We make glue dispensing equipment and sell it from a catalogue to small assembly shops.
Customers who glue lamp lenses by hand are asking for a three-axis benchtop glue dispensing gantry robot.

1. Volume is 300 a year. Factory cost is to be €2,000 at most, without teach pendant and glue barrel.
2. Needle travel is 300 × 300 × 100 mm, at up to 600 mm/s on each axis.
3. It carries 10 kg of work and 5 kg of tool.
4. The needle returns to a taught point within 0.1 mm. It also returns within 0.1 mm, without reteaching, after the glue valve has been off for cleaning.
5. Supply it with a fixture for 70 mm lamp lenses, at least eight to a load. A loaded fixture must be exchanged without tools. Customers bolt on their own fixtures with M5 screws.
6. Bench space is 650 mm wide and 750 mm deep, including everything that moves but not hoses and leads. Two people lift it: 50 kg at most.
7. It works indoors with silicone that drips and sets. Drips must not reach the guides.
8. It connects to 230 V mains, to shop air of 0.4 to 0.7 MPa in 4 mm tube, to our barrel's hose (18 mm outside, 12 mm bore, glue at 6 bar) and to our pendant's nine-pin D-sub plug.
9. When the stop button is pressed or power fails, the tool must not drop and the glue must shut off. Exposed metal is earthed to EN 60204-1.
10. Any motor can be changed at the customer's bench.
11. We are a machining and sheet-metal shop. We can't pay for moulds or press tools at this volume, and one fitter builds each machine.

**Design reasoning**

## What has to move, and how hard

I estimate 3.7 kg for the moving table with its fixture, 4.7 kg for the cross slide and 1.5 kg for the tool slide with its valve. These are to be weighed. With the rated loads:

| Axis | Moving mass | Belt force at standstill | At 600 mm/s | What is left |
|---|---|---|---|---|
| Y, table | 13.7 kg | 126 N | 50 N | 3.7 m/s² |
| X, cross slide | 11.2 kg | 126 N | 50 N | 4.5 m/s² |
| Z, tool slide | 6.5 kg | 209 N | 84 N | 3 m/s² upward, after 64 N of weight |

I assume that a stepper keeps 40 % of its force at full speed. Z then needs v²/2a = 60 mm of its 100 mm to reach 600 mm/s upward, before friction. That is the tightest drive.

## Main choices

| Question | Chosen | Alternative | Why it loses |
|---|---|---|---|
| Fore-and-aft motion | Moving table, fixed bridge | Moving bridge | It carries 11.2 kg before beam and posts count, and both feet must be guided and driven together |
| Drive | Toothed belt, 60 mm a turn | Ball screw, 10 mm lead | 600 mm/s means 3,600 rpm, where a stepper has little torque; the belt needs 600 rpm |
| Motor | Open-loop stepper | Servo with encoder | Three servos and their drives strain the €2,000 aim |
| Frame | Aluminium | Steel, same sections | Beam and posts weigh 6.7 kg in aluminium; steel adds 13 kg and breaks the 50 kg limit |

The moving table costs depth. The 300 mm fixture sweeps 600 mm and ends 640 mm behind the console's nose, which the 750 mm allows.

## One channel and one drive, used three times

Each axis has the same cross-section at its heart: a 39 mm trough for the belt between two seats for 15 mm profile rails, 56 mm apart. Pulleys, idlers, belt clamps, switches and guide blocks are common. The fitter learns one drive, and small pieces are made in batches of 900 a year.

A 20-tooth pulley of 3 mm pitch gives 60 mm / 6,400 = 0.0094 mm a microstep. An open-loop motor lags under friction. A lag of 0.05 mm is 15° of its 1.2 mm electrical cycle, so friction on X may reach 126 × sin 15° = 33 N.

Y and X run on two rails with four blocks. Z runs on one rail with two blocks. That rail sits 28 mm left of the housing's centre and the needle 36 mm left, so the side lever is only 8 mm.

## Holding the tool slide

A belt doesn't hold a load by itself. The Z motor therefore has a spring-applied brake of 2 N m, or 209 N at the belt against 64 N of slide and tool. The brake acts through the belt, so a broken belt would still let the slide fall. The slide needs its own spring-applied rail clamp, tripped by power loss or a slack belt; room for it has to be worked out, and so has Z's run-up to 600 mm/s with its weight.

The stop button drops the relay that feeds the drivers, and cuts brake and solenoid valve. Air then shuts the glue valve. Without air its spring does so, with 52 N against 0.6 MPa × π/4 × (7² − 4²) = 16 N from the glue. X and Y have no brake and coast, at worst onto polyurethane buffers. To spare a caught hand, a safety delay relay must let the board brake both before the stop button cuts their drivers; its delay, place and wiring have to be worked out.

## A stiff bridge between narrow posts

The posts are 36 × 104 mm and stand outside the 452 mm base, so the beam keeps its full length for travel. The beam is a closed box behind its channel. Counting only its 5 mm top and bottom walls, 110 N in the middle bends it 0.002 mm. The full X belt force of 126 N sways the posts Fh³/24EI = 0.01 mm over 300 mm, with rigid joints.

The cable chain lies on the beam. At the right-hand limit its loop stands about 23 mm past the post, which makes the swept width about 550 mm.

## Returning the valve to its place

Two round dowels would demand an exact hole pitch in every bought valve. I use one 4 mm dowel below and a diamond pin 82 mm above it. The dowel and the diamond each have ±0.01 mm of play. At the needle, 110 mm below the dowel, that gives 2 × (0.01 + 110/82 × 0.02) = 0.074 mm sideways between extremes. A diamond 0.03 mm thinner would let the valve's hole pitch vary by ±0.11 mm instead of about ±0.05 mm, but the needle by 2 × (0.01 + 110/82 × 0.035) = 0.114 mm. The 0.074 mm leaves 0.026 mm for the axes' own return, less than the 0.05 mm of lag allowed above. Lag acts either way, so friction on X must come down to 126 × sin 3.9° = 8.6 N, less what the belt's stretch takes. Closer holes in the valve would allow more, but never the full 33 N, whose lag of 0.05 mm either way takes up the whole 0.1 mm. Then both must be tested together. A tip twisted on anew adds its own error, still to be measured.

## Silicone, lenses and fixtures

The Y rails lie under a 120 mm cover. The carriage reaches out below both its edges and up to the table, so drips fall on the decks, which lie 8 mm below the base's rim. The X and Z covers leave slots only at their edges.

The fixture holds nine lenses on an 83 mm pitch. Its loaded upper half lifts off three tapered pins. Phenolic laminate is milled without tooling. The table below has M5 threads and two dowels for other fixtures.

## Pieces, materials and processes

At 300 a year extrusion dies pay. At an assumed €2,000 each, ten dies cost €67 a machine in the first year and replace deep milling.

| Pieces | Material | Process, and what it asks |
|---|---|---|
| Beam, posts, base sides, Y bed, Z housing, console, hood, long covers | 6063-T6 | Extruded, sawn, drilled or milled; constant section |
| Rear rails | 6063-T6 | Sawn flat bar |
| Carriages, table, caps, tool plate, bracket, tensioners, belt clamps | 6061-T6 | Milled from plate in one or two holdings, edge threads drilled in a jig |
| Cross members | 6061-T6 | Laser-cut plate, drilled |
| Cheeks, post caps, lids | 5052-H32 | Laser-cut, flat |
| Front and rear panels, decks | DC01 steel | Laser-cut, one fold at most, powder-coated |
| Stands for the motor change | DC01 steel | Laser-cut, folded, powder-coated |
| Floor plate | S235 steel | Laser-cut, tapped, zinc-plated |
| End plates, flags | 304 stainless | Laser-cut; flags folded |
| Idler axles, nest pins | 42CrMo4 | Turned |
| Fixture base, nest | Phenolic laminate | Milled |
| Controller board | FR4 | Four-layer circuit board |

Rails, blocks, motors, drivers, supply, switches, belts, chain and valve are bought.

## Leads, building and service

X and Z leads and the air tubes climb inside the left post. The Z leads end at a ten-way plug in the beam, so the flexing set is replaced without opening the base. The glue hose arcs freely to the valve.

The fitter wires the open floor, lowers the finished Y axis onto it, adds sides and console, then slides on the bridge. Z, rear panel, decks, table and valve follow.

Anodising would insulate the frame's joints. Toothed washers under the floor plate therefore bond the sides and cross members to it. Bed, posts and beam are bonded by serrated washers hardly wider than a cap head, which fit the counterbores and pass the posts' 11 mm holes. The threads of all these screws, and of those that hold console and decks, are tapped after anodising.

The Y motor leaves through a floor hatch, the X motor through a lid in the beam's back, and the Z motor once the chain and its hood are off. Belt tensioners have 12 mm slots, so the idler comes 6 mm forward for a belt change.

The Y motor must drop 103 mm before its pulley clears the floor plate, and its back then lies 76 mm below the feet. Tipping the machine for this could crush a hand. Two loose stands come with it instead, folded from 2 mm steel sheet, 480 mm long, 100 mm wide and 130 mm high. Two people lift the machine onto them, one under the feet of each side, so that the motor comes down between them. Its tapered feet sink 5 mm into 28 mm holes, which leaves 130 − 5 − 76 = 49 mm for the hand under the motor.

## Check against the brief

| Target | Verdict |
|---|---|
| 300 a year, €2,000 | Not costed, which quotes must mend before release; steppers, belts, shared drive parts and extrusions serve it |
| 300 × 300 × 100 mm | Met as travel; the needle misses the rear 19 mm of the fixture but reaches every lens |
| 600 mm/s with 10 kg and 5 kg | Missed on Z until its run-up with friction and the rail clamp's weight is worked out; X and Y to be tested |
| Return within 0.1 mm | To be tested |
| Return after cleaning | To be tested with the axes: the valve's play takes up to 0.074 mm and leaves them 0.026 mm; with the full 0.05 mm of lag it would be missed, so friction must be cut first |
| Eight lenses, exchange without tools, M5 | Met: nine, on lift-off pins; a lens has ±0.25 mm of play in its seat |
| 650 × 750 mm | Met: about 550 × 640 mm |
| 50 kg | 45 kg estimated; to be weighed |
| Drips off the guides | To be tested |
| Mains, air, hose, pendant | Met: 230 V inlet, 4 mm push-in port, 12 mm barb with clamp, nine-pin socket; the valve is rated 0.7 MPa against the glue's 0.6, and air at 0.4 MPa opens it with 0.4 × π/4 × 28² = 246 N against its spring's 64 N |
| Tool held, glue shut | Missed if the belt breaks, until the slide has its own clamp; brake and valve spring are sized for the rest, to be tested |
| Earthing | Missed; the frame is bonded, but the slides have no earth wire, and covers, caps, lids, cheeks, end plates and rear rails no toothed washer. Flexing wires must bond the slides, their paths to be worked out, and toothed washers the rest |
| Motor change at the bench | To be tested; for Y the machine is lifted onto its two stands, which hold it level |
| No moulds or press tools, one fitter | Met for tooling: pieces are sawn, milled, turned, laser-cut or folded; the ten extrusion dies, €20,000 as assumed, are still to be agreed with the buyer; build time to be tested |

Several low-voltage plugs on the board are alike. Their leads are labelled, and the fitter tries each function before glue is fed. Brake, stop, relay and solenoid plugs are each keyed to fit one socket only, since a swapped lead could hold the brake open or keep the drivers fed after a stop.

## The tool slide can still fall, and the slides aren't earthed

The model that follows has no rail clamp, no safety delay relay, no proven run-up for Z and no earthing of slides, covers, caps, lids, cheeks, end plates and rear rails. All four hold up its release, as do the costing and the needle's return after cleaning. The two stands aren't in it either; they must be ready for the first delivery.

design.py (build123d, millimetres) builds the pieces and their assembly, and ends with product, the parts list, where each made piece names the folder of its shop programs. Its other words: bodies: what moves as one, the first standing still; joins: how the copies of a body hold; joints: a tree, each at 0 in the pose drawn; loops: pins that close a linkage; couples: gears, screws, belts and cables; springs: their two ends; cables: drawn only; order: each copy with the way it comes from, and how far; show: about six seconds of the product at work; carries: the load of its use; yearly: how many are made in a year; spec: the ratings, loads, sizes and flows of such a product; drives: what moves each axis; tools: tool points with their payload. Part 1 of 4:

FILE: design.py
"""Benchtop glue dispensing gantry, 300 x 300 x 100 mm: a table (Y) under a fixed bridge with a cross slide (X) and a tool slide (Z)."""
import functools
import itertools
import math
from collections import defaultdict
from contextlib import contextmanager
from typing import NamedTuple

from build123d import *


# ---------------------------------------------------------------- standard parts
PITCH = {3: 0.5, 4: 0.7, 5: 0.8, 6: 1.0}  # ISO 261 coarse
TAP_DRILL = {3: 2.5, 4: 3.3, 5: 4.2, 6: 5.0}
CLEARANCE = {3: 3.4, 4: 4.5, 5: 5.5, 6: 6.6}  # ISO 273 medium
COUNTERBORE = {3: 6.2, 4: 8.0, 5: 9.5, 6: 11.0}
CAP_HEAD = {3: (5.5, 2.5), 4: (7, 3), 5: (8.5, 4), 6: (10, 5)}  # ISO 4762: across, key
BUTTON_HEAD = {3: (5.7, 1.65, 2), 4: (7.6, 2.2, 2.5), 5: (9.5, 2.75, 3)}  # ISO 7380: across, high, key
SUNK_HEAD = {3: (6.72, 2), 4: (8.96, 2.5), 5: (11.2, 3)}  # ISO 10642: across, key
DRILL_ANGLE = 140
LEAD_IN = 0.4
PRESS, GLUED, SLIP, EASY = 0.02, 0.03, 0.02, 0.1  # a dowel's hole: under size where it is pressed in; over size for glue, in the piece that comes off, and where it only guides
STUD_D, STUD_L, CLINCH_D = 4, 8, 4.2  # self-clinching M4 stud and M3 nut

# ---------------------------------------------------------------- base
BASE_W, BASE_BOTTOM, BASE_TOP = 452, 10, 110
SIDE_FRONT, SIDE_REAR = 70, 578
SIDE_WALL, SIDE_FLANGE_W, SIDE_FLANGE_T = 8, 26, 6
RIM_W, LEDGE_TOP, LEDGE_UNDER = 11, 104, 98
OPENING_SIZE, OPENING_AT = (8, 12), (208.5, 550)
DECK_Z, SHEET_T, GROOVE_H, GROOVE_DEPTH, DECK_PLAY = 100.5, 1.5, 2, 3, 0.5
DECK_LIP, DECK_SCREW_PITCH, DECK_SCREW_Z, DECK_SLOT = 15, 40, 92, (-1.7, 2.3)  # the rear lip, and the rear panel's slot from the deck's underside
FLOOR_T, FLOOR_FRONT = 5, 20.5
FLOOR_TOP = BASE_BOTTOM + FLOOR_T
FLOOR_SCREW_X, FLOOR_SCREW_Y = 209, (105, 250, 395, 535)
FOOT_D, FOOT_WEB, FOOT_X, FOOT_Y = 30, 5, 175, (105, 530)
VENT_SIZE, VENT_PITCH, VENT_COUNT, VENT_Y = (5, 36), 12, 10, (150, 200)  # air intake in the floor
MEMBER_T, MEMBER_TAB_TOP = 12, 120  # cross members
MEMBER_WINDOWS, MEMBER_WINDOW_Z = ((-190, -64), (-48, 48), (64, 190)), (23, 85)  # the fan stands clear in a rear window
MEMBER_END_Z, MEMBER_FOOT_X = (35, 80), 56
REAR_RAIL_W, REAR_RAIL_PITCH = 20, 110
CONSOLE_CREASE, CONSOLE_NOSE, CONSOLE_UNDER, CONSOLE_WALL, CONSOLE_BACK = 55, 84, 63, 3, 8
CONSOLE_SLOPE = math.degrees(math.atan2(BASE_TOP - CONSOLE_NOSE, CONSOLE_CREASE))
CONSOLE_SCREW_X, CONSOLE_SCREW_Z, KEY_HOLE_D = (-180, -90, 90, 180), 92, 8
CHEEK_T, CHEEK_SCREWS = 2, ((6, 70), (66, 88), (66, 104))
CONSOLE_W = BASE_W - 2 * CHEEK_T
BUTTON_FIRST, BUTTON_PITCH, BUTTON_DOWN = 20, 49, 27  # from the centre line; down the slope from the crease
BUTTON_D, BUTTON_BEZEL, STOP_D, MUSHROOM_D = 19, 22, 16, 28  # 19 and 16 mm panel switches
PANEL_Y, PANEL_TUCK, PANEL_PLAY, PANEL_FLANGE, BEND_R = 17, 2.5, 0.3, 22, 1.5
PANEL_SCREW_X, PANEL_SCREW_Y = (-200, -70, 70, 200), 31
ROCKER_AT, ROCKER_CUT = (163, 30), (28, 22)  # KCD4 rocker
DSUB_AT, DSUB_CUT, DSUB_PITCH = (-163, 27), (19, 11), 25  # D-sub 9
REAR_SCREW_Z = (25, 92)
INLET_AT, INLET_CUT, INLET_PITCH = (160, 52), (29, 33), 40  # IEC 60320 C14
FAN_AT, FAN_SIZE, FAN_T, FAN_PITCH, GRILLE_W, GRILLE_PITCH = (-128, sum(MEMBER_WINDOW_Z) / 2), 60, 15, 50, 4, 7
BULKHEAD_AT, BULKHEAD_D = (85, 66), 12  # air supply

# ---------------------------------------------------------------- electrics on the floor, all
SUPPLY_AT, SUPPLY_SIZE, SUPPLY_PITCH = (141, 407), (115, 215, 30), (50, 150)
DRIVER_X, DRIVER_Y, DRIVER_SIZE, DRIVER_PITCH = -155, {"Z": 190, "X": 315, "Y": 440}, (75.5, 118, 34), 112  # DM542
RELAY_AT, RELAY_SIZE, RELAY_PITCH = (-83, 120), (34, 50, 36), 60
SOLENOID_AT, SOLENOID_SIZE, SOLENOID_PITCH = (68, 420), (27, 56, 18), 30
EARTH_X, EARTH_Y = 110, {"supply": 521, "front panel": 531, "inlet": 541, "rear panel": 551}
FRONT_EARTH_X, REAR_EARTH_AT, EARTH_NOTCH = 118, (100, 38), (108, 152, 38)
CLIP_Y, CLIP_Z, CLIP_ROOM, CLIP_WALL = (185, 330, 450), 44, (15, 3.2), 1.5  # for the mains wires, on the right side
BOARD_AT, BOARD_SIZE, BOARD_T, BOARD_PITCH, SPACER_H = (128, 185), (100, 140), 1.6, (90, 130), 8  # open from above once the right deck is out
BOARD_PLUGS = {"supply": (42, 46), "relay": (42, -24), "Z driver": (-42, -47), "X driver": (-42, -30), "Y driver": (-42, -13), "brake": (-42, 25),
               "pendant": (-29, -62), "glue": (-14, -62), "reset": (-2, -62), "stop": (13, -62), "start": (28, -62),
               "Z home": (-29, 62), "X home": (-15, 62), "Y home": (-1, 62), "fan": (13, 62), "solenoid": (26, 62)}

# ---------------------------------------------------------------- keyed, latching plugs at the motors, the switches and the chain, all
LEAD_PLUGS = {"Motor": (7, 8), "Brake": (4, 8), "Switch": (7, 3), "Chain": (16, 8)}  # across the latch, and toward it
SOCKET_L, SOCKET_DEPTH, SOCKET_WALL, SOCKET_PLAY, KEY_CORNER = 9, 7, 1.2, 0.1, 1
LATCH_W, LATCH_T, CATCH_H, CATCH_AT = 3, 0.7, 0.6, 3
CHAIN_SOCKET_X, CHAIN_SOCKET_PAD = -166, (18, 20, 1.5)  # on the back of the beam's web

# ---------------------------------------------------------------- what the three axes share: along the travel, across it, and up from the rail seat
LANE = 28  # rail centres
RAIL_W, RAIL_H, RAIL_PITCH, RAIL_END, RAIL_SUNK = 15, 10, 40, 6, 4.5  # MGN15
BLOCK_L, BLOCK_W, BLOCK_H, BLOCK_PITCH, BLOCK_AT = 42, 32, 16, (20, 25), 33.5  # MGN15C
TROUGH, RIDGE, SHOULDER_H, WALL_IN, WALL_H = 19.5, 38, 1.5, 45, 14.5
WEB_TOP, WEB_UNDER = -13, -18
CARRIAGE_L, CARRIAGE_T, BLOCK_SUNK = 110, 9, 4.5
COVER_UNDER, COVER_T, COVER_BEVEL = 26, 3, (7, 1)
MOTOR_SIZE, MOTOR_L, MOTOR_FLANGE, MOTOR_PITCH, MOTOR_PILOT, SHAFT_D, SHAFT_L = 57, 56, 5, 47.14, 38.1, 8, 24  # NEMA 23
MOTOR_SEAT_D, MOTOR_WINDOW, MOTOR_SOCKET_AT = 38.2, 60, 10
HATCH_SIZE, HATCH_BESIDE, LID_SIZE, LID_PITCH = (90, MOTOR_WINDOW), -15, (104, 74), (97, 67)  # with finger room at the motor's plug
TEETH, BELT_PITCH, BELT_W, BELT_LAND, BELT_MID, TOOTH_H = 20, 3, 15, 1.2, 3, 1.2  # HTD 3M
PULLEY_R, PULLEY_W, FLANGE_D, HUB_L = 9.2, 18, 22, 6.5
BEARING_BORE, BEARING_D, BEARING_W = 5, 13, 4  # 695
TENSIONER_SIZE, TENSIONER_NOSE, TENSIONER_SLOT_AT, TAKE_UP = (40, 38.6, 6), 9.5, (-17.5, 11), 12
AXLE_FOOT_D, AXLE_COLLAR_D, AXLE_TOP, CLIP_GROOVE = 6, 7.5, 14.2, (4, 0.8)  # DIN 6799 4
JAW_SIZE, JAW_SCREW_AT, GRIP_SCREW_AT, GRIP_T = (24, 8, 26.5), 7.5, 10, 4
BUFFER_D, BUFFER_L, BUFFER_STUD, BUFFER_AT = 10, 20, 6, (8, 4)  # across, and up from the carriage's underside
SENSOR_FORK, SENSOR_SCREW_AT, SENSOR_PITCH, SENSOR_SOCKET_AT = (8, 13), 16.5, 9, (10.3, 7)  # from the carriage's end at home
LEAD_HOLE_D, LEAD_HOLE_AT = 12, (13, 8.5)  # lets the plug of the switch's lead through the web
FLAG_T, FLAG_W, FLAG_LEG, FLAG_REACH, FLAG_SCREWS = 1, 8, 21, 11.5, (10, 17)
BELT_BACK = PULLEY_R + BELT_LAND
PULLEY_UNDER = BELT_MID - PULLEY_W / 2
TENSIONER_TOP = WEB_TOP + TENSIONER_SIZE[2]
JACK_HEIGHT = WEB_TOP + TENSIONER_SIZE[2] / 2
MM_A_TURN = TEETH * BELT_PITCH

# ---------------------------------------------------------------- Y axis and fixture
Y_SEAT, BED_W, TABLE_POSE = 101, 112, -15
SIDE_L, SIDE_MID = SIDE_REAR - SIDE_FRONT, (SIDE_REAR + SIDE_FRONT) / 2
BED_L = SIDE_L - 2 * MEMBER_T
BED_SCREW, BED_DOWEL, ANVIL = (50, -12), (48, -3), (16, 127)
Y_COVER_W, Y_COVER_TOP, Y_COVER_T, BEAD = 120, 136, 2.5, 9
END_PLATE_T, END_UPPER, END_LOWER = 2, (56, 131), (45, 115.5)
RISER_IN, RISER_W, RISER_H, RISER_SCREW_AT = 61.5, 12, 25, 40
TABLE_SIZE, TABLE_SCREW_AT, TABLE_DOWEL_AT = (220, 180, 8), (95, 75), 95
FIXTURE_SIZE, FIXTURE_R, SUBPLATE_T, NEST_T = (300, 250), 6, 10, 15
POCKET_PITCH, POCKET_RIM, POCKET_SEAT, POCKET_CHAMFER = 83, (72, 3), (68.3, 12), 0.5  # across, deep
POCKET_CONE = (71.6, 8.5)  # across at the rim, and how deep it meets the seat: it leads a dropped lens in
NEST_PINS, NEST_PIN_D = ((-132, -70), (-132, 70), (132, 0)), 8
NEST_PIN_FOOT, NEST_PIN_LAND, NEST_PIN_H, NEST_PIN_TIP = (6, 9.5), 2, 8, 5.8
LENS_D, LENS_H, LENS_FOOT = 70, 25, (67.8, 14)

# ---------------------------------------------------------------- bridge
POST_W, POST_D, POST_FRONT, BRIDGE_TOP, POST_CAP_T = 36, 104, 431, 479, 2
POST_WALL, POST_INNER_WALL, POST_BOSS = 3, 6, (22, 10)
POST_LINE_AT, POST_CAP_SCREW = 14, (26, 6)
POST_SCREW_Y, POST_SCREW_Z, POST_DOWEL_Z, PLUG_D = (455, 511), (30, 85), 57, 11
POST_CABLE_LOW, POST_CABLE_HIGH, CABLE_HOLE_D = (483, 60), (502, 408), 28
BEAM_H, BEAM_REAR_WALL = 105, 3
BEAM_SCREW_ACROSS, BEAM_SCREW_UP, BEAM_BOSS, BEAM_DOWEL_UP = 41, (-24, -61), 12, -12
X_MID_Z, X_SEAT, CROSS_POSE = BRIDGE_TOP - BEAM_H / 2, POST_FRONT + COVER_UNDER, 34
BEAM_BACK = COVER_UNDER - POST_D
X_COVER_W, X_COVER_SCREW = 80, (258, 16)
X_PLATE_W, RIB_IN, RIB_TOP, RIB_SCREW, RIB_SCREW_BESIDE = 91, 41, 31, 46.5, 14
HOUSING_AT = BLOCK_AT  # the Z housing sits over the carriage's right-hand blocks, which centres the tip's stroke on the fixture
CHAIN_Y, CHAIN_W, CHAIN_H, CHAIN_PITCH, CHAIN_LINKS, CHAIN_START = 502, 50, 20, 20, 28, -169
CHAIN_LYING, CHAIN_BEND, CHAIN_PLAY = 16.1, 24, (0, 30)  # links that lie on the beam; degrees a link in the loop, and between its stops
CHAIN_EAR, CHAIN_SCREW = 33, (21, 17)
CHAIN_WINDOW_AT, CHAIN_WINDOW, GROMMET_T = -205, (30, 21), 1
CHAIN_LIFT, TIE_AT, TIE_ROOM, TIE_STRAP = 3, -16.5, (18.6, 6), (2.5, 1)  # where the leads lie in the chain and are tied to its brackets

# ---------------------------------------------------------------- Z axis and valve
Z_SEAT, HOUSING_W, HOUSING_BOTTOM, HOUSING_TOP, CAP_T, TOOL_POSE = 387, 98, 284, 586, 8, -1
HOUSING_L, Z_MID = HOUSING_TOP - HOUSING_BOTTOM, (HOUSING_TOP + HOUSING_BOTTOM) / 2
HOUSING_BACK, HOUSING_REAR_WALL = Z_SEAT - X_SEAT + RIB_TOP, 5
CAP_SCREW_ACROSS, CAP_SCREW_UP = 44, (-14, -30)
Z_COVER_W, Z_COVER_SCREW = 76, 15
HOOD_D, HOOD_L, HOOD_WALL, HOOD_BOSS = 49, 102, 2.5, 9
HOOD_BACK = HOUSING_BACK - HOOD_D
HOOD_NOTCH, LEAD_NOTCH = (-38, 38, 77), (0, 16, 8)  # from, to, deep
Z_MOTOR_L, BRAKE_D, BRAKE_L, BRAKE_SHAFT = 76, 54, 35, 25  # NEMA 23 with a brake on its rear shaft
BRAKE_SOCKET_AT, BRAKE_SOCKET_BACK = (8, 31), {"Brake": 8, "Motor": 18}  # above and beside the shaft; behind the motor
TAB_W, TAB_END, TAB_SCREW_AT = 40, -143, -11
TOOL_PLATE_W, TOOL_PLATE_ENDS, TOOL_PLATE_T, TOOL_PLATE_WEB, TOOL_PLATE_R = 108, (-133, 67), 13, 6.5, 4
TOOL_SCREW_ACROSS, TOOL_SCREW_PITCH = 47, 35
SPARE_FIRST, SPARE_PITCH, SPARE_COUNT = -113, 20, 5
VALVE_ACROSS, VALVE_BACK, BRACKET_SIZE, BRACKET_AT = 36, 16, (96, 26, 12), -85
BRACKET_SCREWS, BRACKET_DOWELS, YOKE_SCREW = (-20, 20), (-41, 41), (33, 7.5)
VALVE_PIN_D, VALVE_PIN_L = 4, 24  # a dowel below and a diamond pin above
DIAMOND_D, DIAMOND_LAND, DIAMOND_W = 4, 0.8, 2.6  # that pin's head: over its lands, width of a land, between its relieved sides
DIAMOND_COLLAR, COLLAR_RECESS = (6, 1.5), (6.5, 1.7)  # its collar, and the room for that in the bracket: across, high
CYLINDER_D, VALVE_TOP, CYLINDER_UNDER, YOKE_UNDER, YOKE_W = 36, 433, 398, 366, 33
BARREL_D, SQUARE_Z, NOZZLE_D, NOZZLE_Z, ADAPTER_D, ADAPTER_UNDER, TIP_Z = 30, (292, 320), 26, (242, 254), 9.5, 228, 198
FEED_Z, FEED_THREAD, AIR_Z, STEM_D, STROKE, SEAT_Z = 331, 13.16, (411, 426), 4, 2, 305  # G1/4 feed
VALVE_CAP, VALVE_SEAM_Z, TIE_BOLT_AT, WEEP_Z = (24, 1.5), (402, 430.5), 14.5, 355
SPRING_D, SPRING_WIRE, SPRING_SEAT_Z = 22, 2, 401  # the valve's closing spring
HOSE_D, HOSE_BORE, HOSE_AHEAD, HOSE_START, HOSE_BEND_Z, HOSE_R, HOSE_SWEEP, CLAMP_Z = 18, 12, 33, 340, 368, 240, 69, 353

EAST, WEST, REAR, FRONT, UP, DOWN = (1, 0, 0), (-1, 0, 0), (0, 1, 0), (0, -1, 0), (0, 0, 1), (0, 0, -1)
FROM_BELOW = (Align.CENTER, Align.CENTER, Align.MIN)


class Stage(NamedTuple):
    """One belt-driven axis."""
    name: str
    frame: Location  # x along the travel, z up from the rail seat
    fixed: str
    moving: str
    travel: float
    middle: float
    pose: float
    lanes: tuple
    motor_at: float
    belt_length: float
    home: int
    jack_at: float

    @property
    def idler_at(self):
        return self.motor_at - (self.belt_length - MM_A_TURN) / 2

    @property
    def reach(self):
        """From the middle of the travel to the carriage's end at either limit."""
        return self.travel / 2 + CARRIAGE_L / 2

    @property
    def standoff(self):
        """The travel lies off the channel's middle, so one buffer stands this far out from the carriage."""
        return 2 * self.middle

    @property
    def rail_screws(self):
        return math.ceil(2 * self.reach / RAIL_PITCH)

    @property
    def rail_length(self):
        return (self.rail_screws - 1) * RAIL_PITCH + 2 * RAIL_END

    @property
    def range(self):
        return [self.middle - self.pose + side * self.travel / 2 for side in (-1, 1)]


Y_AXIS = Stage("Y", Plane((0, SIDE_MID, Y_SEAT), REAR, UP).location, "frame", "table", 300, 16, TABLE_POSE, (-LANE, LANE), 196, 786, -1, -BED_L / 2 - 4)
X_AXIS = Stage("X", Plane((0, X_SEAT, X_MID_Z), EAST, FRONT).location, "frame", "cross slide", 300, 0, CROSS_POSE - HOUSING_AT, (-LANE, LANE), 180, 786, -1, -BASE_W / 2 - POST_INNER_WALL)
Z_AXIS = Stage("Z", Plane((CROSS_POSE, Z_SEAT, Z_MID), UP, FRONT).location, "cross slide", "tool slide", 100, 25, TOOL_POSE, (LANE,), 105, 495, 1, -HOUSING_L / 2 - 4.5)
AXES = (Y_AXIS, X_AXIS, Z_AXIS)
VALVE_X = CROSS_POSE - VALVE_ACROSS
VALVE_Y = Z_SEAT - BLOCK_H - CARRIAGE_T - TOOL_PLATE_T - BRACKET_SIZE[2] - VALVE_BACK


# ================================================================ sketches and holes
def pm(size):
    return (-size, size)


def grid(*rows):
    """Every combination of the given coordinates; a single number is a row of one."""
    return list(itertools.product(*(row if isinstance(row, (tuple, list)) else (row,) for row in rows)))


def evenly(count, pitch, middle=0):
    return [middle + (k - (count - 1) / 2) * pitch for k in range(count)]


def both_sides(half):
    """An outline from its right half."""
    return [*half, *((-p[0], *p[1:]) for p in reversed(half))]


def handed(corners, hand):
    return [(hand * p[0], *p[1:]) for p in corners]


def rectangle(x0, x1, y0, y1, r=0):
    return [(x0, y0, r), (x1, y0, r), (x1, y1, r), (x0, y1, r)]


def centred(size, at=(0, 0), r=0):
    return rectangle(at[0] - size[0] / 2, at[0] + size[0] / 2, at[1] - size[1] / 2, at[1] + size[1] / 2, r)


def sketch_of(corners, *voids, on=Plane.XY):
    """A sketch through corners (x, y) or (x, y, radius), less any voids."""
    with BuildSketch(on) as sketch:
        for outline in (corners, *voids):
            with BuildSketch(mode=Mode.ADD if outline is corners else Mode.SUBTRACT) as loop:
                Polygon(*(p[:2] for p in outline), align=None)
                for x, y, r in (p for p in outline if len(p) > 2 and p[2]):
                    fillet(loop.vertices().sort_by_distance((x, y, 0))[0], r)
    return sketch.sketch


def turned(profile, mode=Mode.ADD):
    """Revolves a half section (radius, height) about the z axis."""
    revolve(sketch_of(profile, on=Plane.XZ), axis=Axis.Z, mode=mode)


def block(x0, x1, y0, y1, z0, z1, r=0, mode=Mode.ADD):
    extrude(sketch_of(rectangle(x0, x1, y0, y1, r), on=Plane.XY.offset(z0)), z1 - z0, mode=mode)


def rod(d, start, way, length, mode=Mode.ADD):
    with Locations(Plane(start, z_dir=way)):
        Cylinder(d / 2, length, align=FROM_BELOW, mode=mode)


def prism(sides, across, start, way, length, mode=Mode.ADD):
    with BuildSketch(Plane(start, z_dir=way)) as sketch:
        RegularPolygon(across / 2, sides, major_radius=False)
    extrude(sketch.sketch, length, mode=mode)


class Holes(NamedTuple):
    """A pattern of like holes: where they start, the way they go in, and how far the full size reaches."""
    kind: str
    d: float
    at: list
    into: tuple
    depth: float
    through: bool = True
    sunk: float = 0

    @property
    def drilled(self):
        """Diameter and depth of the drill's cylinder."""
        if self.kind == "tapped":
            return TAP_DRILL[self.d], self.depth + (0 if self.through else 3 * PITCH[self.d])
        if self.kind == "reamed":
            return round(self.d, 1) - 0.2, self.depth + (0 if self.through else 0.5)
        return self.d if self.kind == "plain" else CLEARANCE[self.d], self.depth


def plain(d, at, into, depth):
    return Holes("plain", d, at, into, depth)


def clear(m, at, into, depth):
    return Holes("clearance", m, at, into, depth)


def tapped(m, at, into, depth, through=False, relief=0):
    return Holes("tapped", m, at, into, depth, through, relief)


def reamed(d, at, into, depth, through=False):
    return Holes("reamed", d, at, into, depth, through)


def counterbored(m, at, into, depth, sunk):
    return Holes("counterbored", m, at, into, depth, sunk=sunk)


def countersunk(m, at, into, depth):
    return Holes("countersunk", m, at, into, depth)


def hole_section(holes):
    """Half the section of one hole, from its mouth down."""
    d, deep = holes.drilled
    r, full = d / 2, holes.d / 2
    cone = math.tan(math.radians(90 - DRILL_ANGLE / 2))
    if holes.kind == "tapped" and holes.sunk:
        wide = CLEARANCE[holes.d] / 2
        wall = [(wide, 0), (wide, -holes.sunk), (full, (full - wide) * cone - holes.sunk), (full, -holes.depth)]
    elif holes.kind == "tapped":
        wall = [(full, 0), (full, -holes.depth)]
    elif holes.kind == "reamed":
        wall = [(full + LEAD_IN, 0), (full, -LEAD_IN), (full, -holes.depth)]
    elif holes.kind == "counterbored":
        wall = [(COUNTERBORE[holes.d] / 2, 0), (COUNTERBORE[holes.d] / 2, -holes.sunk), (r, -holes.sunk), (r, -deep)]
    elif holes.kind == "countersunk":
        wall = [(SUNK_HEAD[holes.d][0] / 2, 0), (r, r - SUNK_HEAD[holes.d][0] / 2), (r, -deep)]
    else:
        wall = [(r, 0), (r, -deep)]
    end = [(0, -deep)] if holes.through else [(r, -holes.depth), (r, -deep), (0, -deep - r * cone)]
    return [(0, 0), *wall, *end]


def drill(patterns):
    """Cuts patterns of holes into the piece that is being built."""
    for holes in patterns.values():
        with BuildPart() as cutter:
            turned(hole_section(holes))
        with Locations(*(Plane(p, z_dir=-Vector(holes.into)) for p in holes.at)):
            add(cutter.part, mode=Mode.SUBTRACT)


# ================================================================ base
MEMBER_Y = evenly(2, SIDE_L - MEMBER_T, SIDE_MID)
SIDE_SECTION = [(0, BASE_BOTTOM, 1), (0, BASE_TOP, 2), (-RIM_W, BASE_TOP, 1), (-RIM_W, LEDGE_TOP), (-SIDE_FLANGE_W, LEDGE_TOP),
                (-SIDE_FLANGE_W, DECK_Z + GROOVE_H), (GROOVE_DEPTH - SIDE_FLANGE_W, DECK_Z + GROOVE_H), (GROOVE_DEPTH - SIDE_FLANGE_W, DECK_Z), (-SIDE_FLANGE_W, DECK_Z),
                (-SIDE_FLANGE_W, LEDGE_UNDER), (-SIDE_WALL, LEDGE_UNDER), (-SIDE_WALL, FLOOR_TOP + SIDE_FLANGE_T), (-SIDE_FLANGE_W, FLOOR_TOP + SIDE_FLANGE_T),
                (-SIDE_FLANGE_W, FLOOR_TOP), (-SIDE_WALL, FLOOR_TOP), (-SIDE_WALL, BASE_BOTTOM)]
SIDE_OPENING = centred(OPENING_SIZE, (OPENING_AT[0] - BASE_W / 2, OPENING_AT[1] - SIDE_MID), 1.6)


def side_holes(hand):
    def along(ys):
        return [y - SIDE_MID for y in ys]
    inward = (-hand, 0, 0)
    holes = {"cross members": countersunk(4, grid(0, along(MEMBER_Y), MEMBER_END_Z), inward, SIDE_WALL),
             "post": tapped(6, grid(0, along(POST_SCREW_Y), POST_SCREW_Z), inward, SIDE_WALL, True),
             "post dowels": reamed(6 - PRESS, grid(0, along(POST_SCREW_Y), POST_DOWEL_Z), inward, SIDE_WALL, True),
             "floor": tapped(4, grid(hand * (FLOOR_SCREW_X - BASE_W / 2), along(FLOOR_SCREW_Y), FLOOR_TOP), UP, SIDE_FLANGE_T, True),
             "rear panel": tapped(4, grid(-hand * SIDE_WALL / 2, SIDE_L / 2, REAR_SCREW_Z), FRONT, 8)}
    if hand < 0:
        holes["cable way"] = plain(CABLE_HOLE_D, [(0, POST_CABLE_LOW[0] - SIDE_MID, POST_CABLE_LOW[1])], inward, SIDE_WALL)
    return holes


def side_member(hand):
    """A side of the base: a rim that keeps spilt glue in, and a groove for the deck. Its ledge has a small opening at the rear."""
    with BuildPart() as side:
        extrude(sketch_of(SIDE_SECTION, on=Plane.XZ), SIDE_L / 2, both=True)
        extrude(sketch_of(SIDE_OPENING, on=Plane.XY.offset(LEDGE_UNDER)), LEDGE_TOP - LEDGE_UNDER, mode=Mode.SUBTRACT)
        if hand < 0:
            mirror(about=Plane.YZ, mode=Mode.REPLACE)
        drill(side_holes(hand))
    return side.part


def make_left_side():
    return side_member(-1)


def make_right_side():
    return side_member(1)


FLOOR_OUTLINE = both_sides([(CONSOLE_W / 2 - 0.3, FLOOR_FRONT - SIDE_MID, 1), (CONSOLE_W / 2 - 0.3, SIDE_FRONT - 0.3 - SIDE_MID, 1),
                            (BASE_W / 2 - SIDE_WALL - 0.3, SIDE_FRONT - 0.3 - SIDE_MID), (BASE_W / 2 - SIDE_WALL - 0.3, SIDE_REAR - SIDE_MID, 1)])
FLOOR_OUTLINE += [(x, y - SIDE_MID, 1) for x, ys in zip(EARTH_NOTCH, ((FLOOR_FRONT, EARTH_NOTCH[2]), (EARTH_NOTCH[2], FLOOR_FRONT))) for y in ys]
FLOOR_VENTS = [centred(VENT_SIZE, (x, y - SIDE_MID), 2) for x, y in grid(evenly(VENT_COUNT, VENT_PITCH), VENT_Y)]
FLOOR_HATCH_AT = Y_AXIS.motor_at + HATCH_BESIDE
FLOOR_HATCH = centred(HATCH_SIZE[::-1], (0, FLOOR_HATCH_AT), 2)


def on_floor(xs, ys, z=0):
    return [(x, y - SIDE_MID, z) for x, y in grid(xs, ys)]


FLOOR_HOLES = {
    "sides": clear(4, on_floor(pm(FLOOR_SCREW_X), FLOOR_SCREW_Y), UP, FLOOR_T),
    "cross members": clear(4, on_floor(pm(MEMBER_FOOT_X), MEMBER_Y), UP, FLOOR_T),
    "supply": clear(4, on_floor(evenly(2, SUPPLY_PITCH[0], SUPPLY_AT[0]), evenly(2, SUPPLY_PITCH[1], SUPPLY_AT[1])), UP, FLOOR_T),
    "feet": tapped(5, on_floor(pm(FOOT_X), FOOT_Y), UP, FLOOR_T, True),
    "front panel": tapped(4, on_floor(PANEL_SCREW_X, PANEL_SCREW_Y), UP, FLOOR_T, True),
    "drivers": tapped(4, on_floor(DRIVER_X, [y for mid in DRIVER_Y.values() for y in evenly(2, DRIVER_PITCH, mid)]), UP, FLOOR_T, True),
    "relay": tapped(4, on_floor(RELAY_AT[0], evenly(2, RELAY_PITCH, RELAY_AT[1])), UP, FLOOR_T, True),
    "earth": tapped(4, on_floor(EARTH_X, list(EARTH_Y.values())), UP, FLOOR_T, True),
    "motor lid": tapped(3, grid(pm(LID_PITCH[1] / 2), evenly(2, LID_PITCH[0], FLOOR_HATCH_AT), 0), UP, FLOOR_T, True),
    "solenoid": tapped(3, on_floor(SOLENOID_AT[0], evenly(2, SOLENOID_PITCH, SOLENOID_AT[1])), UP, FLOOR_T, True),
    "board": tapped(3, on_floor(evenly(2, BOARD_PITCH[0], BOARD_AT[0]), evenly(3, BOARD_PITCH[1] / 2, BOARD_AT[1])), UP, FLOOR_T, True)}


def make_floor_plate():
    """Carries the electrics and closes the base from below; the Y motor comes out through its hatch"""
    with BuildPart() as floor:
        extrude(sketch_of(FLOOR_OUTLINE, FLOOR_HATCH, *FLOOR_VENTS), FLOOR_T)
        drill(FLOOR_HOLES)
    return floor.part


MEMBER_HALF, MEMBER_NOTCH = BASE_W / 2 - SIDE_WALL, BASE_W / 2 - SIDE_FLANGE_W - 0.5
DECK_IN, DECK_OUT = BED_W / 2 - GROOVE_DEPTH, BASE_W / 2 - SIDE_FLANGE_W + GROOVE_DEPTH
DECK_X, DECK_W = (DECK_IN + DECK_OUT) / 2, DECK_OUT - DECK_IN - 2 * DECK_PLAY
DECK_SCREW_X = [x for mid in pm(DECK_X) for x in evenly(2, DECK_SCREW_PITCH, mid)]
MEMBER_OUTLINE = both_sides([(MEMBER_NOTCH, FLOOR_TOP), (MEMBER_NOTCH, FLOOR_TOP + SIDE_FLANGE_T + 1, 0.5), (MEMBER_HALF, FLOOR_TOP + SIDE_FLANGE_T + 1),
                             (MEMBER_HALF, LEDGE_UNDER - 1), (MEMBER_NOTCH, LEDGE_UNDER - 1, 0.5), (MEMBER_NOTCH, DECK_Z),
                             (DECK_IN - 0.5, DECK_Z, 0.5), (DECK_IN - 0.5, MEMBER_TAB_TOP, 2), (ANVIL[0], MEMBER_TAB_TOP, 2), (*ANVIL, 2)])
MEMBER_VOIDS = [rectangle(*span, *MEMBER_WINDOW_Z, 8) for span in MEMBER_WINDOWS]
MEMBER_HOLES = {
    "bed": counterbored(5, grid(pm(BED_SCREW[0]), Y_SEAT + BED_SCREW[1], MEMBER_T), DOWN, MEMBER_T, 6.4),  # with room for a washer
    "jack": counterbored(3, [(0, Y_SEAT + JACK_HEIGHT, MEMBER_T)], DOWN, MEMBER_T, MEMBER_T + BED_L / 2 + Y_AXIS.jack_at),
    "bed dowels": reamed(4 + EASY, grid(pm(BED_DOWEL[0]), Y_SEAT + BED_DOWEL[1], MEMBER_T), DOWN, MEMBER_T, True),
    "console": clear(4, grid(CONSOLE_SCREW_X, CONSOLE_SCREW_Z, MEMBER_T), DOWN, MEMBER_T),
    "decks": tapped(4, grid(DECK_SCREW_X, DECK_SCREW_Z, MEMBER_T), DOWN, MEMBER_T, True),
    "end plate": tapped(3, grid(pm(END_LOWER[0]), END_LOWER[1], MEMBER_T), DOWN, 7),
    "left side": tapped(4, grid(-MEMBER_HALF, MEMBER_END_Z, MEMBER_T / 2), EAST, 14),
    "right side": tapped(4, grid(MEMBER_HALF, MEMBER_END_Z, MEMBER_T / 2), WEST, 14),
    "floor": tapped(4, grid(pm(MEMBER_FOOT_X), FLOOR_TOP, MEMBER_T / 2), REAR, 9)}


def make_cross_member():
    """Ties the sides together, carries one end of the Y bed and stops the carriage's buffer; the front one holds the console, the rear one the decks"""
    with BuildPart() as member:
        extrude(sketch_of(MEMBER_OUTLINE, *MEMBER_VOIDS), MEMBER_T)
        drill(MEMBER_HOLES)
    return member.part


DECK_L, DECK_NOSE_R = SIDE_L + SHEET_T - DECK_PLAY, 2
DECK_SECTION = [(-DECK_L, 0), (0, 0, BEND_R), (0, -DECK_LIP), (SHEET_T, -DECK_LIP), (SHEET_T, SHEET_T, BEND_R + SHEET_T), (-DECK_L, SHEET_T)]
DECK_HOLES = {"cross member": clear(4, grid(pm(DECK_SCREW_PITCH / 2), SHEET_T, DECK_SCREW_Z - DECK_Z), FRONT, SHEET_T)}


def make_deck():
    """Slides in through the rear panel between a side and the Y bed. It carries no wire: the two screws in its rear lip hold it and earth it"""
    with BuildPart() as deck:
        extrude(sketch_of(DECK_SECTION, on=Plane.YZ), DECK_W / 2, both=True)
        fillet(deck.edges().filter_by(Axis.Z).group_by(Axis.Y)[0], DECK_NOSE_R)
        drill(DECK_HOLES)
    return deck.part


REAR_RAIL_L, REAR_RAIL_T, REAR_RAIL_X = (BASE_W - BED_W) / 2 - RIM_W - 0.4, BASE_TOP - LEDGE_TOP, (BASE_W + BED_W) / 4 - RIM_W / 2
REAR_RAIL_HOLES = {"rear panel": tapped(3, grid(evenly(2, REAR_RAIL_PITCH), REAR_RAIL_W / 2, 0), FRONT, 8)}


def make_rear_rail():
    """Closes the rim behind each half of the deck."""
    with BuildPart() as rail:
        Box(REAR_RAIL_L, REAR_RAIL_W, REAR_RAIL_T)
        drill(REAR_RAIL_HOLES)
    return rail.part


SLOPE_UP = (0, math.cos(math.radians(CONSOLE_SLOPE)), math.sin(math.radians(CONSOLE_SLOPE)))
SLOPE_IN = (0, SLOPE_UP[2], -SLOPE_UP[1])
BUTTON_AT = [(BUTTON_FIRST + k * BUTTON_PITCH, CONSOLE_CREASE - BUTTON_DOWN * SLOPE_UP[1], BASE_TOP - BUTTON_DOWN * SLOPE_UP[2]) for k in range(4)]


def under_slope(y):
    return y, CONSOLE_NOSE + y * SLOPE_UP[2] / SLOPE_UP[1] - CONSOLE_WALL / SLOPE_UP[1]


CONSOLE_FACE = [(SIDE_FRONT, BASE_TOP), (CONSOLE_CREASE, BASE_TOP, 10), (0, CONSOLE_NOSE, 6), (0, CONSOLE_UNDER, 2)]
CONSOLE_SECTION = [*CONSOLE_FACE, (PANEL_Y - PANEL_PLAY, CONSOLE_UNDER), (PANEL_Y - PANEL_PLAY, CONSOLE_UNDER + 3),
                   (PANEL_Y + SHEET_T + PANEL_PLAY, CONSOLE_UNDER + 3), (PANEL_Y + SHEET_T + PANEL_PLAY, CONSOLE_UNDER),
                   (PANEL_Y + 4.5, CONSOLE_UNDER), (PANEL_Y + 4.5, CONSOLE_UNDER + 6, 1), (10, CONSOLE_UNDER + 6, 1), (10, CONSOLE_UNDER + 11, 2), (4, CONSOLE_UNDER + 11, 1), (*under_slope(4), 2),
                   under_slope(CONSOLE_CREASE), (SIDE_FRONT - CONSOLE_BACK, under_slope(CONSOLE_CREASE)[1], 2), (SIDE_FRONT - CONSOLE_BACK, CONSOLE_NOSE - 1, 1), (SIDE_FRONT, CONSOLE_NOSE - 1)]
CONSOLE_HOLES = {
    "buttons": plain(BUTTON_D + 0.25, [BUTTON_AT[k] for k in (0, 1, 3)], SLOPE_IN, CONSOLE_WALL),
    "stop": plain(STOP_D + 0.25, [BUTTON_AT[2]], SLOPE_IN, CONSOLE_WALL),
    "cross member": tapped(4, grid(CONSOLE_SCREW_X, SIDE_FRONT, CONSOLE_SCREW_Z), FRONT, CONSOLE_BACK, True),
    "Y jack": plain(KEY_HOLE_D, [(0, SIDE_FRONT, Y_SEAT + JACK_HEIGHT)], FRONT, CONSOLE_BACK),
    "left cheek": tapped(3, [(-CONSOLE_W / 2, *p) for p in CHEEK_SCREWS], EAST, 8),
    "right cheek": tapped(3, [(CONSOLE_W / 2, *p) for p in CHEEK_SCREWS], WEST, 8)}


def make_console():
    """The sloping control face; the front panel tucks into the groove under its nose. With that panel off, a key reaches the Y belt's jacking screw."""
    with BuildPart() as console:
        extrude(sketch_of(CONSOLE_SECTION, on=Plane.YZ), CONSOLE_W / 2, both=True)
        drill(CONSOLE_HOLES)
    return console.part


CHEEK_OUTLINE = [*CONSOLE_FACE, (PANEL_Y, CONSOLE_UNDER, 1), (PANEL_Y, BASE_BOTTOM, 2), (SIDE_FRONT, BASE_BOTTOM)]
CHEEK_HOLES = {"console": clear(3, [(*p, CHEEK_T) for p in CHEEK_SCREWS], DOWN, CHEEK_T)}


def make_cheek():
    with BuildPart() as cheek:
        extrude(sketch_of(CHEEK_OUTLINE), CHEEK_T)
        drill(CHEEK_HOLES)
    return cheek.part


PANEL_TOP, PANEL_L = CONSOLE_UNDER + PANEL_TUCK, CONSOLE_W - 0.4
PANEL_SECTION = [(0, PANEL_TOP), (0, BASE_BOTTOM - SHEET_T, BEND_R + SHEET_T), (PANEL_FLANGE, BASE_BOTTOM - SHEET_T), (PANEL_FLANGE, BASE_BOTTOM), (SHEET_T, BASE_BOTTOM, BEND_R), (SHEET_T, PANEL_TOP)]
PANEL_CUTS = [centred(ROCKER_CUT, ROCKER_AT), centred(DSUB_CUT, DSUB_AT, 2)]
PANEL_HOLES = {"floor": clear(4, grid(PANEL_SCREW_X, PANEL_SCREW_Y - PANEL_Y, BASE_BOTTOM - SHEET_T), UP, SHEET_T),
               "earth": plain(STUD_D, grid(FRONT_EARTH_X, PANEL_SCREW_Y - PANEL_Y, BASE_BOTTOM - SHEET_T), UP, SHEET_T),
               "jack posts": plain(3.1, grid(evenly(2, DSUB_PITCH, DSUB_AT[0]), 0, DSUB_AT[1]), REAR, SHEET_T)}


def make_front_panel():
    with BuildPart() as panel:
        extrude(sketch_of(PANEL_SECTION, on=Plane.YZ), PANEL_L / 2, both=True)
        for cut in PANEL_CUTS:
            extrude(sketch_of(cut, on=Plane.XZ), -SHEET_T, mode=Mode.SUBTRACT)
        drill(PANEL_HOLES)
    return panel.part


REAR_OUTLINE = rectangle(-BASE_W / 2, BASE_W / 2, BASE_BOTTOM, BASE_TOP, 2)
REAR_CUTS = [centred(INLET_CUT, INLET_AT, 2),
             *(rectangle(*evenly(2, DECK_W + 2 * DECK_PLAY, mid), *(DECK_Z + z for z in DECK_SLOT), 0.5) for mid in pm(DECK_X)),
             *(centred((round(2 * math.sqrt((FAN_SIZE / 2 - 3) ** 2 - rise ** 2)), GRILLE_W), (FAN_AT[0], FAN_AT[1] + rise), 1.5) for rise in evenly(7, GRILLE_PITCH))]
REAR_HOLES = {
    "sides": clear(4, grid(pm(BASE_W / 2 - SIDE_WALL / 2), REAR_SCREW_Z, 0), UP, SHEET_T),
    "rear rail": clear(3, grid([x for mid in pm(REAR_RAIL_X) for x in evenly(2, REAR_RAIL_PITCH, mid)], BASE_TOP - REAR_RAIL_T / 2, 0), UP, SHEET_T),
    "decks": clear(4, grid(DECK_SCREW_X, DECK_SCREW_Z, 0), UP, SHEET_T),
    "fan": clear(4, grid(evenly(2, FAN_PITCH, FAN_AT[0]), evenly(2, FAN_PITCH, FAN_AT[1]), 0), UP, SHEET_T),
    "earth": plain(STUD_D, [(*REAR_EARTH_AT, 0)], UP, SHEET_T),
    "bulkhead": plain(BULKHEAD_D + 0.4, [(*BULKHEAD_AT, 0)], UP, SHEET_T),
    "inlet": plain(CLINCH_D, grid(evenly(2, INLET_PITCH, INLET_AT[0]), INLET_AT[1], 0), UP, SHEET_T)}


def make_rear_panel():
    """With the mains inlet, the fan's grille and the air port. It stays on, wired, while the decks come out through its slots"""
    with BuildPart() as panel:
        extrude(sketch_of(REAR_OUTLINE, *REAR_CUTS), SHEET_T)
        drill(REAR_HOLES)
    return panel.part


# ================================================================ the channel and drive that each axis has
def channel_front(outside, gutter=WEB_TOP):
    """Half the open side of a channel: belt trough, rail ridge, wall."""
    return [(TROUGH, WEB_TOP), (TROUGH, SHOULDER_H), (RIDGE, SHOULDER_H), (RIDGE, gutter, 1), (WALL_IN, gutter, 1), (WALL_IN, WALL_H), (outside, WALL_H, 1)]


def cut_rail_seats(length):
    """Both seats, each with a shoulder for its rail's outer flank."""
    block(-length / 2, length / 2, *pm(LANE + RAIL_W / 2), 0, SHOULDER_H, mode=Mode.SUBTRACT)


def motor_screws(along, up):
    return grid(evenly(2, MOTOR_PITCH, along), pm(MOTOR_PITCH / 2), up)


def channel_holes(axis):
    end, side = axis.middle + axis.home * axis.reach, -axis.home
    web = WEB_TOP - WEB_UNDER
    holes = {"rails": tapped(3, grid(evenly(axis.rail_screws, RAIL_PITCH, axis.middle), axis.lanes, 0), DOWN, 8),
             "home switch": tapped(3, grid(end + axis.home * SENSOR_SCREW_AT, evenly(2, SENSOR_PITCH, side * LANE), 0), DOWN, 6),
             "tensioner": tapped(4, grid(axis.idler_at + TENSIONER_SLOT_AT[0], pm(TENSIONER_SLOT_AT[1]), WEB_TOP), DOWN, web, True),
             "motor seat": plain(MOTOR_SEAT_D, [(axis.motor_at, 0, WEB_TOP)], DOWN, web),
             "motor": tapped(4, motor_screws(axis.motor_at, 0), DOWN, -WEB_UNDER, True, 9)}
    if axis.home < 0:
        holes["switch lead"] = plain(LEAD_HOLE_D, [(end - LEAD_HOLE_AT[0], -LEAD_HOLE_AT[1], WEB_TOP)], DOWN, web)
    return holes

def carriage_holes(axis, top=CARRIAGE_T):
    along = [u for mid in pm(BLOCK_AT) for u in evenly(2, BLOCK_PITCH[0], mid)]
    across = [v for lane in axis.lanes for v in evenly(2, BLOCK_PITCH[1], lane)]
    return {"blocks": counterbored(3, grid(along, across, top), DOWN, top, top - CARRIAGE_T + BLOCK_SUNK),
            "belt jaw": counterbored(3, grid(pm(JAW_SCREW_AT), BELT_BACK + JAW_SIZE[1] / 2, top), DOWN, top, top - CARRIAGE_T + BLOCK_SUNK),
            **{f"{name} buffer": tapped(4, [(end * CARRIAGE_L / 2, axis.home * BUFFER_AT[0], BUFFER_AT[1])], (-end, 0, 0), BUFFER_STUD + 1.5) for name, end in (("first", -1), ("second", 1))},
            "flag": tapped(3, grid(axis.home * CARRIAGE_L / 2, [-axis.home * (LANE - a) for a in FLAG_SCREWS], CARRIAGE_T / 2), (-axis.home, 0, 0), 4.8)}


TENSIONER_OUTLINE = rectangle(TENSIONER_NOSE - TENSIONER_SIZE[0], TENSIONER_NOSE, *pm(TENSIONER_SIZE[1] / 2), 2)
TENSIONER_SLOTS = grid(TENSIONER_SLOT_AT[0], pm(TENSIONER_SLOT_AT[1]))
TENSIONER_HOLES = {"axle": reamed(AXLE_FOOT_D, [(0, 0, TENSIONER_SIZE[2])], DOWN, TENSIONER_SIZE[2], True),
                   "jack": tapped(3, [(TENSIONER_NOSE - TENSIONER_SIZE[0], 0, TENSIONER_SIZE[2] / 2)], EAST, 17)}


def make_tensioner():
    """Slides forward in the trough until the belt passes over the idler's flange; the jacking screw draws it back and two screws lock it"""
    with BuildPart() as tensioner:
        extrude(sketch_of(TENSIONER_OUTLINE), TENSIONER_SIZE[2])
        with BuildSketch():
            with Locations(*TENSIONER_SLOTS):
                SlotCenterToCenter(TAKE_UP, CLEARANCE[4])
        extrude(amount=TENSIONER_SIZE[2], mode=Mode.SUBTRACT)
        drill(TENSIONER_HOLES)
    return tensioner.part


AXLE_COLLAR_H = PULLEY_UNDER - TENSIONER_TOP
AXLE_GROOVE_AT, AXLE_L = AXLE_COLLAR_H + PULLEY_W, AXLE_TOP - TENSIONER_TOP
AXLE_FOOT = (AXLE_FOOT_D + 0.03, TENSIONER_SIZE[2] - 0.3)


def make_idler_axle():
    """Pressed into the tensioner; two 695 bearings sit between its collar and an E-clip"""
    foot, journal, groove = AXLE_FOOT[0] / 2, BEARING_BORE / 2, CLIP_GROOVE[0] / 2
    with BuildPart() as axle:
        turned([(0, -AXLE_FOOT[1]), (foot - LEAD_IN, -AXLE_FOOT[1]), (foot, LEAD_IN - AXLE_FOOT[1]), (foot, 0), (AXLE_COLLAR_D / 2, 0), (AXLE_COLLAR_D / 2, AXLE_COLLAR_H), (journal, AXLE_COLLAR_H),
                (journal, AXLE_GROOVE_AT), (groove, AXLE_GROOVE_AT), (groove, AXLE_GROOVE_AT + CLIP_GROOVE[1]), (journal, AXLE_GROOVE_AT + CLIP_GROOVE[1]),
                (journal, AXLE_L - LEAD_IN), (journal - LEAD_IN, AXLE_L), (0, AXLE_L)])
    return axle.part


JAW_MID = BLOCK_H - JAW_SIZE[2] / 2
GRIP_SCREWS = evenly(2, 2 * GRIP_SCREW_AT, BELT_MID - JAW_MID)
JAW_OUTLINE = centred((JAW_SIZE[0], JAW_SIZE[2]), r=0.5)
JAW_HOLES = {"grip plate": tapped(3, grid(0, GRIP_SCREWS, 0), UP, JAW_SIZE[1], True),
             "carriage": tapped(3, grid(pm(JAW_SCREW_AT), JAW_SIZE[2] / 2, JAW_SIZE[1] / 2), FRONT, 7)}
GRIP_GROOVES = evenly(JAW_SIZE[0] // BELT_PITCH, BELT_PITCH)
GRIP_GROOVE_W = 2
GRIP_HOLES = {"jaw": clear(3, grid(0, GRIP_SCREWS, GRIP_T), DOWN, GRIP_T)}


def make_belt_jaw():
    """Hangs under the carriage and backs the belt"""
    with BuildPart() as jaw:
        extrude(sketch_of(JAW_OUTLINE), JAW_SIZE[1])
        drill(JAW_HOLES)
    return jaw.part


def make_grip_plate():
    """Its HTD 3M grooves take eight teeth of the belt"""
    with BuildPart() as plate:
        extrude(sketch_of(JAW_OUTLINE), GRIP_T)
        with BuildSketch(Plane.XZ):
            with Locations(*grid(GRIP_GROOVES, GRIP_T)):
                SlotOverall(2 * TOOTH_H, GRIP_GROOVE_W, rotation=90)
        extrude(amount=JAW_SIZE[2] / 2, both=True, mode=Mode.SUBTRACT)
        drill(GRIP_HOLES)
    return plate.part


FLAG_HOLES = {"carriage": clear(3, grid([-a for a in FLAG_SCREWS], 0, FLAG_T), DOWN, FLAG_T)}


def make_flag():
    """Enters the home switch's fork"""
    with BuildPart() as flag:
        extrude(sketch_of([(-FLAG_LEG, 0), (FLAG_T / 2, 0, 2 * FLAG_T), (FLAG_T / 2, FLAG_REACH), (-FLAG_T / 2, FLAG_REACH), (-FLAG_T / 2, FLAG_T, FLAG_T), (-FLAG_LEG, FLAG_T)], on=Plane.XZ), FLAG_W / 2, both=True)
        drill(FLAG_HOLES)
    return flag.part


# ================================================================ Y axis
DECK_GROOVE = DECK_Z - Y_SEAT
BED_SECTION = both_sides([*channel_front(BED_W / 2), (BED_W / 2, DECK_GROOVE + GROOVE_H), (DECK_IN, DECK_GROOVE + GROOVE_H), (DECK_IN, DECK_GROOVE), (BED_W / 2, DECK_GROOVE), (BED_W / 2, WEB_UNDER, 1)])
BED_HOLES = {**channel_holes(Y_AXIS),
             "front member": tapped(5, grid(-BED_L / 2, pm(BED_SCREW[0]), BED_SCREW[1]), EAST, 13),
             "rear member": tapped(5, grid(BED_L / 2, pm(BED_SCREW[0]), BED_SCREW[1]), WEST, 13),
             "front dowels": reamed(4 - PRESS, grid(-BED_L / 2, pm(BED_DOWEL[0]), BED_DOWEL[1]), EAST, 6),
             "rear dowels": reamed(4 - PRESS, grid(BED_L / 2, pm(BED_DOWEL[0]), BED_DOWEL[1]), WEST, 6)}


def make_y_bed():
    """The Y channel, with a groove for the deck along each flank"""
    with BuildPart() as bed:
        extrude(sketch_of(BED_SECTION, on=Plane.YZ), BED_L / 2, both=True)
        cut_rail_seats(BED_L)
        drill(BED_HOLES)
    return bed.part


Y_COVER_SECTION = both_sides([(Y_COVER_W / 2, 0, 1), (Y_COVER_W / 2, -BEAD, 1), (Y_COVER_W / 2 - BEAD + 1, -BEAD, 1), (Y_COVER_W / 2 - BEAD + 1, -Y_COVER_T, 2)])
Y_COVER_HOLES = {name: tapped(3, grid(side * SIDE_L / 2, pm(END_UPPER[0]), END_UPPER[1] - Y_COVER_TOP), (-side, 0, 0), 8) for name, side in (("front plate", -1), ("rear plate", 1))}


def make_y_cover():
    with BuildPart() as cover:
        extrude(sketch_of(Y_COVER_SECTION, on=Plane.YZ), SIDE_L / 2, both=True)
        drill(Y_COVER_HOLES)
    return cover.part


END_PLATE_OUTLINE = rectangle(*pm(Y_COVER_W / 2), 0.2, Y_COVER_TOP - BASE_TOP, 1)
END_PLATE_HOLES = {name: clear(3, grid(pm(x), z - BASE_TOP, END_PLATE_T), DOWN, END_PLATE_T) for name, (x, z) in (("cover", END_UPPER), ("cross member", END_LOWER))}


def make_end_plate():
    with BuildPart() as plate:
        extrude(sketch_of(END_PLATE_OUTLINE), END_PLATE_T)
        drill(END_PLATE_HOLES)
    return plate.part


RISER_AT = RISER_IN + RISER_W / 2
Y_CARRIAGE_OUTLINE = centred((CARRIAGE_L, 2 * (RISER_IN + RISER_W)), r=2)
Y_CARRIAGE_HOLES = {**carriage_holes(Y_AXIS),
                    "table": tapped(5, grid(pm(RISER_SCREW_AT), pm(RISER_AT), RISER_H), DOWN, 11),
                    "table dowels": reamed(5 - PRESS, grid(0, pm(RISER_AT), RISER_H), DOWN, 8)}


def make_y_carriage():
    """Reaches out under both edges of the cover and up to the table"""
    with BuildPart() as carriage:
        extrude(sketch_of(Y_CARRIAGE_OUTLINE), RISER_H)
        block(*pm(CARRIAGE_L / 2), *pm(RISER_IN), CARRIAGE_T, RISER_H, mode=Mode.SUBTRACT)
        drill(Y_CARRIAGE_HOLES)
    return carriage.part


TABLE_OUTLINE = centred(TABLE_SIZE, r=5)
TABLE_HOLES = {"carriage": countersunk(5, grid(pm(RISER_SCREW_AT), pm(RISER_AT), TABLE_SIZE[2]), DOWN, TABLE_SIZE[2]),
               "carriage dowels": reamed(5 + SLIP, grid(0, pm(RISER_AT), TABLE_SIZE[2]), DOWN, TABLE_SIZE[2], True),
               "fixture": tapped(5, grid(pm(TABLE_SCREW_AT[0]), pm(TABLE_SCREW_AT[1]), TABLE_SIZE[2]), DOWN, TABLE_SIZE[2], True),
               "fixture dowels": reamed(6 - PRESS, grid(pm(TABLE_DOWEL_AT), 0, TABLE_SIZE[2]), DOWN, TABLE_SIZE[2], True)}


def make_table():
    """Takes any fixture on four M5 threads and two 6 mm dowels"""
    with BuildPart() as table:
        extrude(sketch_of(TABLE_OUTLINE), TABLE_SIZE[2])
        drill(TABLE_HOLES)
    return table.part


FIXTURE_OUTLINE = centred(FIXTURE_SIZE, r=FIXTURE_R)
SUBPLATE_HOLES = {"table": countersunk(5, grid(pm(TABLE_SCREW_AT[0]), pm(TABLE_SCREW_AT[1]), SUBPLATE_T), DOWN, SUBPLATE_T),
                  "table dowels": reamed(6 + SLIP, grid(pm(TABLE_DOWEL_AT), 0, SUBPLATE_T), DOWN, SUBPLATE_T, True),
                  "nest pins": reamed(NEST_PIN_FOOT[0] + GLUED, [(*p, SUBPLATE_T) for p in NEST_PINS], DOWN, SUBPLATE_T, True)}
NEST_HOLES = {"pins": reamed(NEST_PIN_D + EASY, [(*p, NEST_T) for p in NEST_PINS], DOWN, NEST_T, True)}
POCKETS = grid(evenly(3, POCKET_PITCH), evenly(3, POCKET_PITCH))


def make_fixture_base():
    with BuildPart() as base:
        extrude(sketch_of(FIXTURE_OUTLINE), SUBPLATE_T)
        drill(SUBPLATE_HOLES)
    return base.part


def make_nest_pin():
    """Only its short land locates the nest; the taper above lets the nest lift off aslant"""
    (foot, foot_l), r = NEST_PIN_FOOT, NEST_PIN_D / 2
    with BuildPart() as pin:
        turned([(0, -foot_l), (foot / 2 - LEAD_IN, -foot_l), (foot / 2, LEAD_IN - foot_l), (foot / 2, 0), (r, 0), (r, NEST_PIN_LAND), (NEST_PIN_TIP / 2, NEST_PIN_H), (0, NEST_PIN_H)])
    return pin.part


def make_nest():
    """Holds nine parts, and drops over three pins so that a loaded one can be swapped in."""
    (rim, rim_depth), (cone, cone_depth), (seat, seat_depth) = POCKET_RIM, POCKET_CONE, POCKET_SEAT
    with BuildPart() as pocket:
        turned([(0, 0), (rim / 2 + POCKET_CHAMFER, 0), (rim / 2, -POCKET_CHAMFER), (rim / 2, -rim_depth), (cone / 2, -rim_depth), (seat / 2, -cone_depth), (seat / 2, -seat_depth), (0, -seat_depth)])
    with BuildPart() as nest:
        extrude(sketch_of(FIXTURE_OUTLINE), NEST_T)
        with Locations(*((*p, NEST_T) for p in POCKETS)):
            add(pocket.part, mode=Mode.SUBTRACT)
        drill(NEST_HOLES)
    return nest.part


# ================================================================ bridge and X axis
POST_TOP, POST_MID = BRIDGE_TOP - POST_CAP_T, POST_FRONT + POST_D / 2
POST_LINE = POST_D / 2 - POST_LINE_AT
POST_SECTION = [(0, -POST_D / 2, 1), (POST_W, -POST_D / 2, 1), (POST_W, POST_D / 2, 1), (0, POST_D / 2, 1),
                *(p for y in (POST_LINE, -POST_LINE) for p in ((0, y + 1), (1, y + 0.5), (1, y - 0.5), (0, y - 1)))]
POST_VOID = [(x, side * y, 1) for side in pm(1) for x, y in
             ((POST_INNER_WALL, POST_D / 2 - POST_WALL), (POST_BOSS[0], POST_D / 2 - POST_WALL), (POST_BOSS[0], POST_D / 2 - POST_BOSS[1]), (POST_W - POST_WALL, POST_D / 2 - POST_BOSS[1]))[::-side]]
POST_CAP_SCREWS = pm(POST_D / 2 - POST_CAP_SCREW[1])
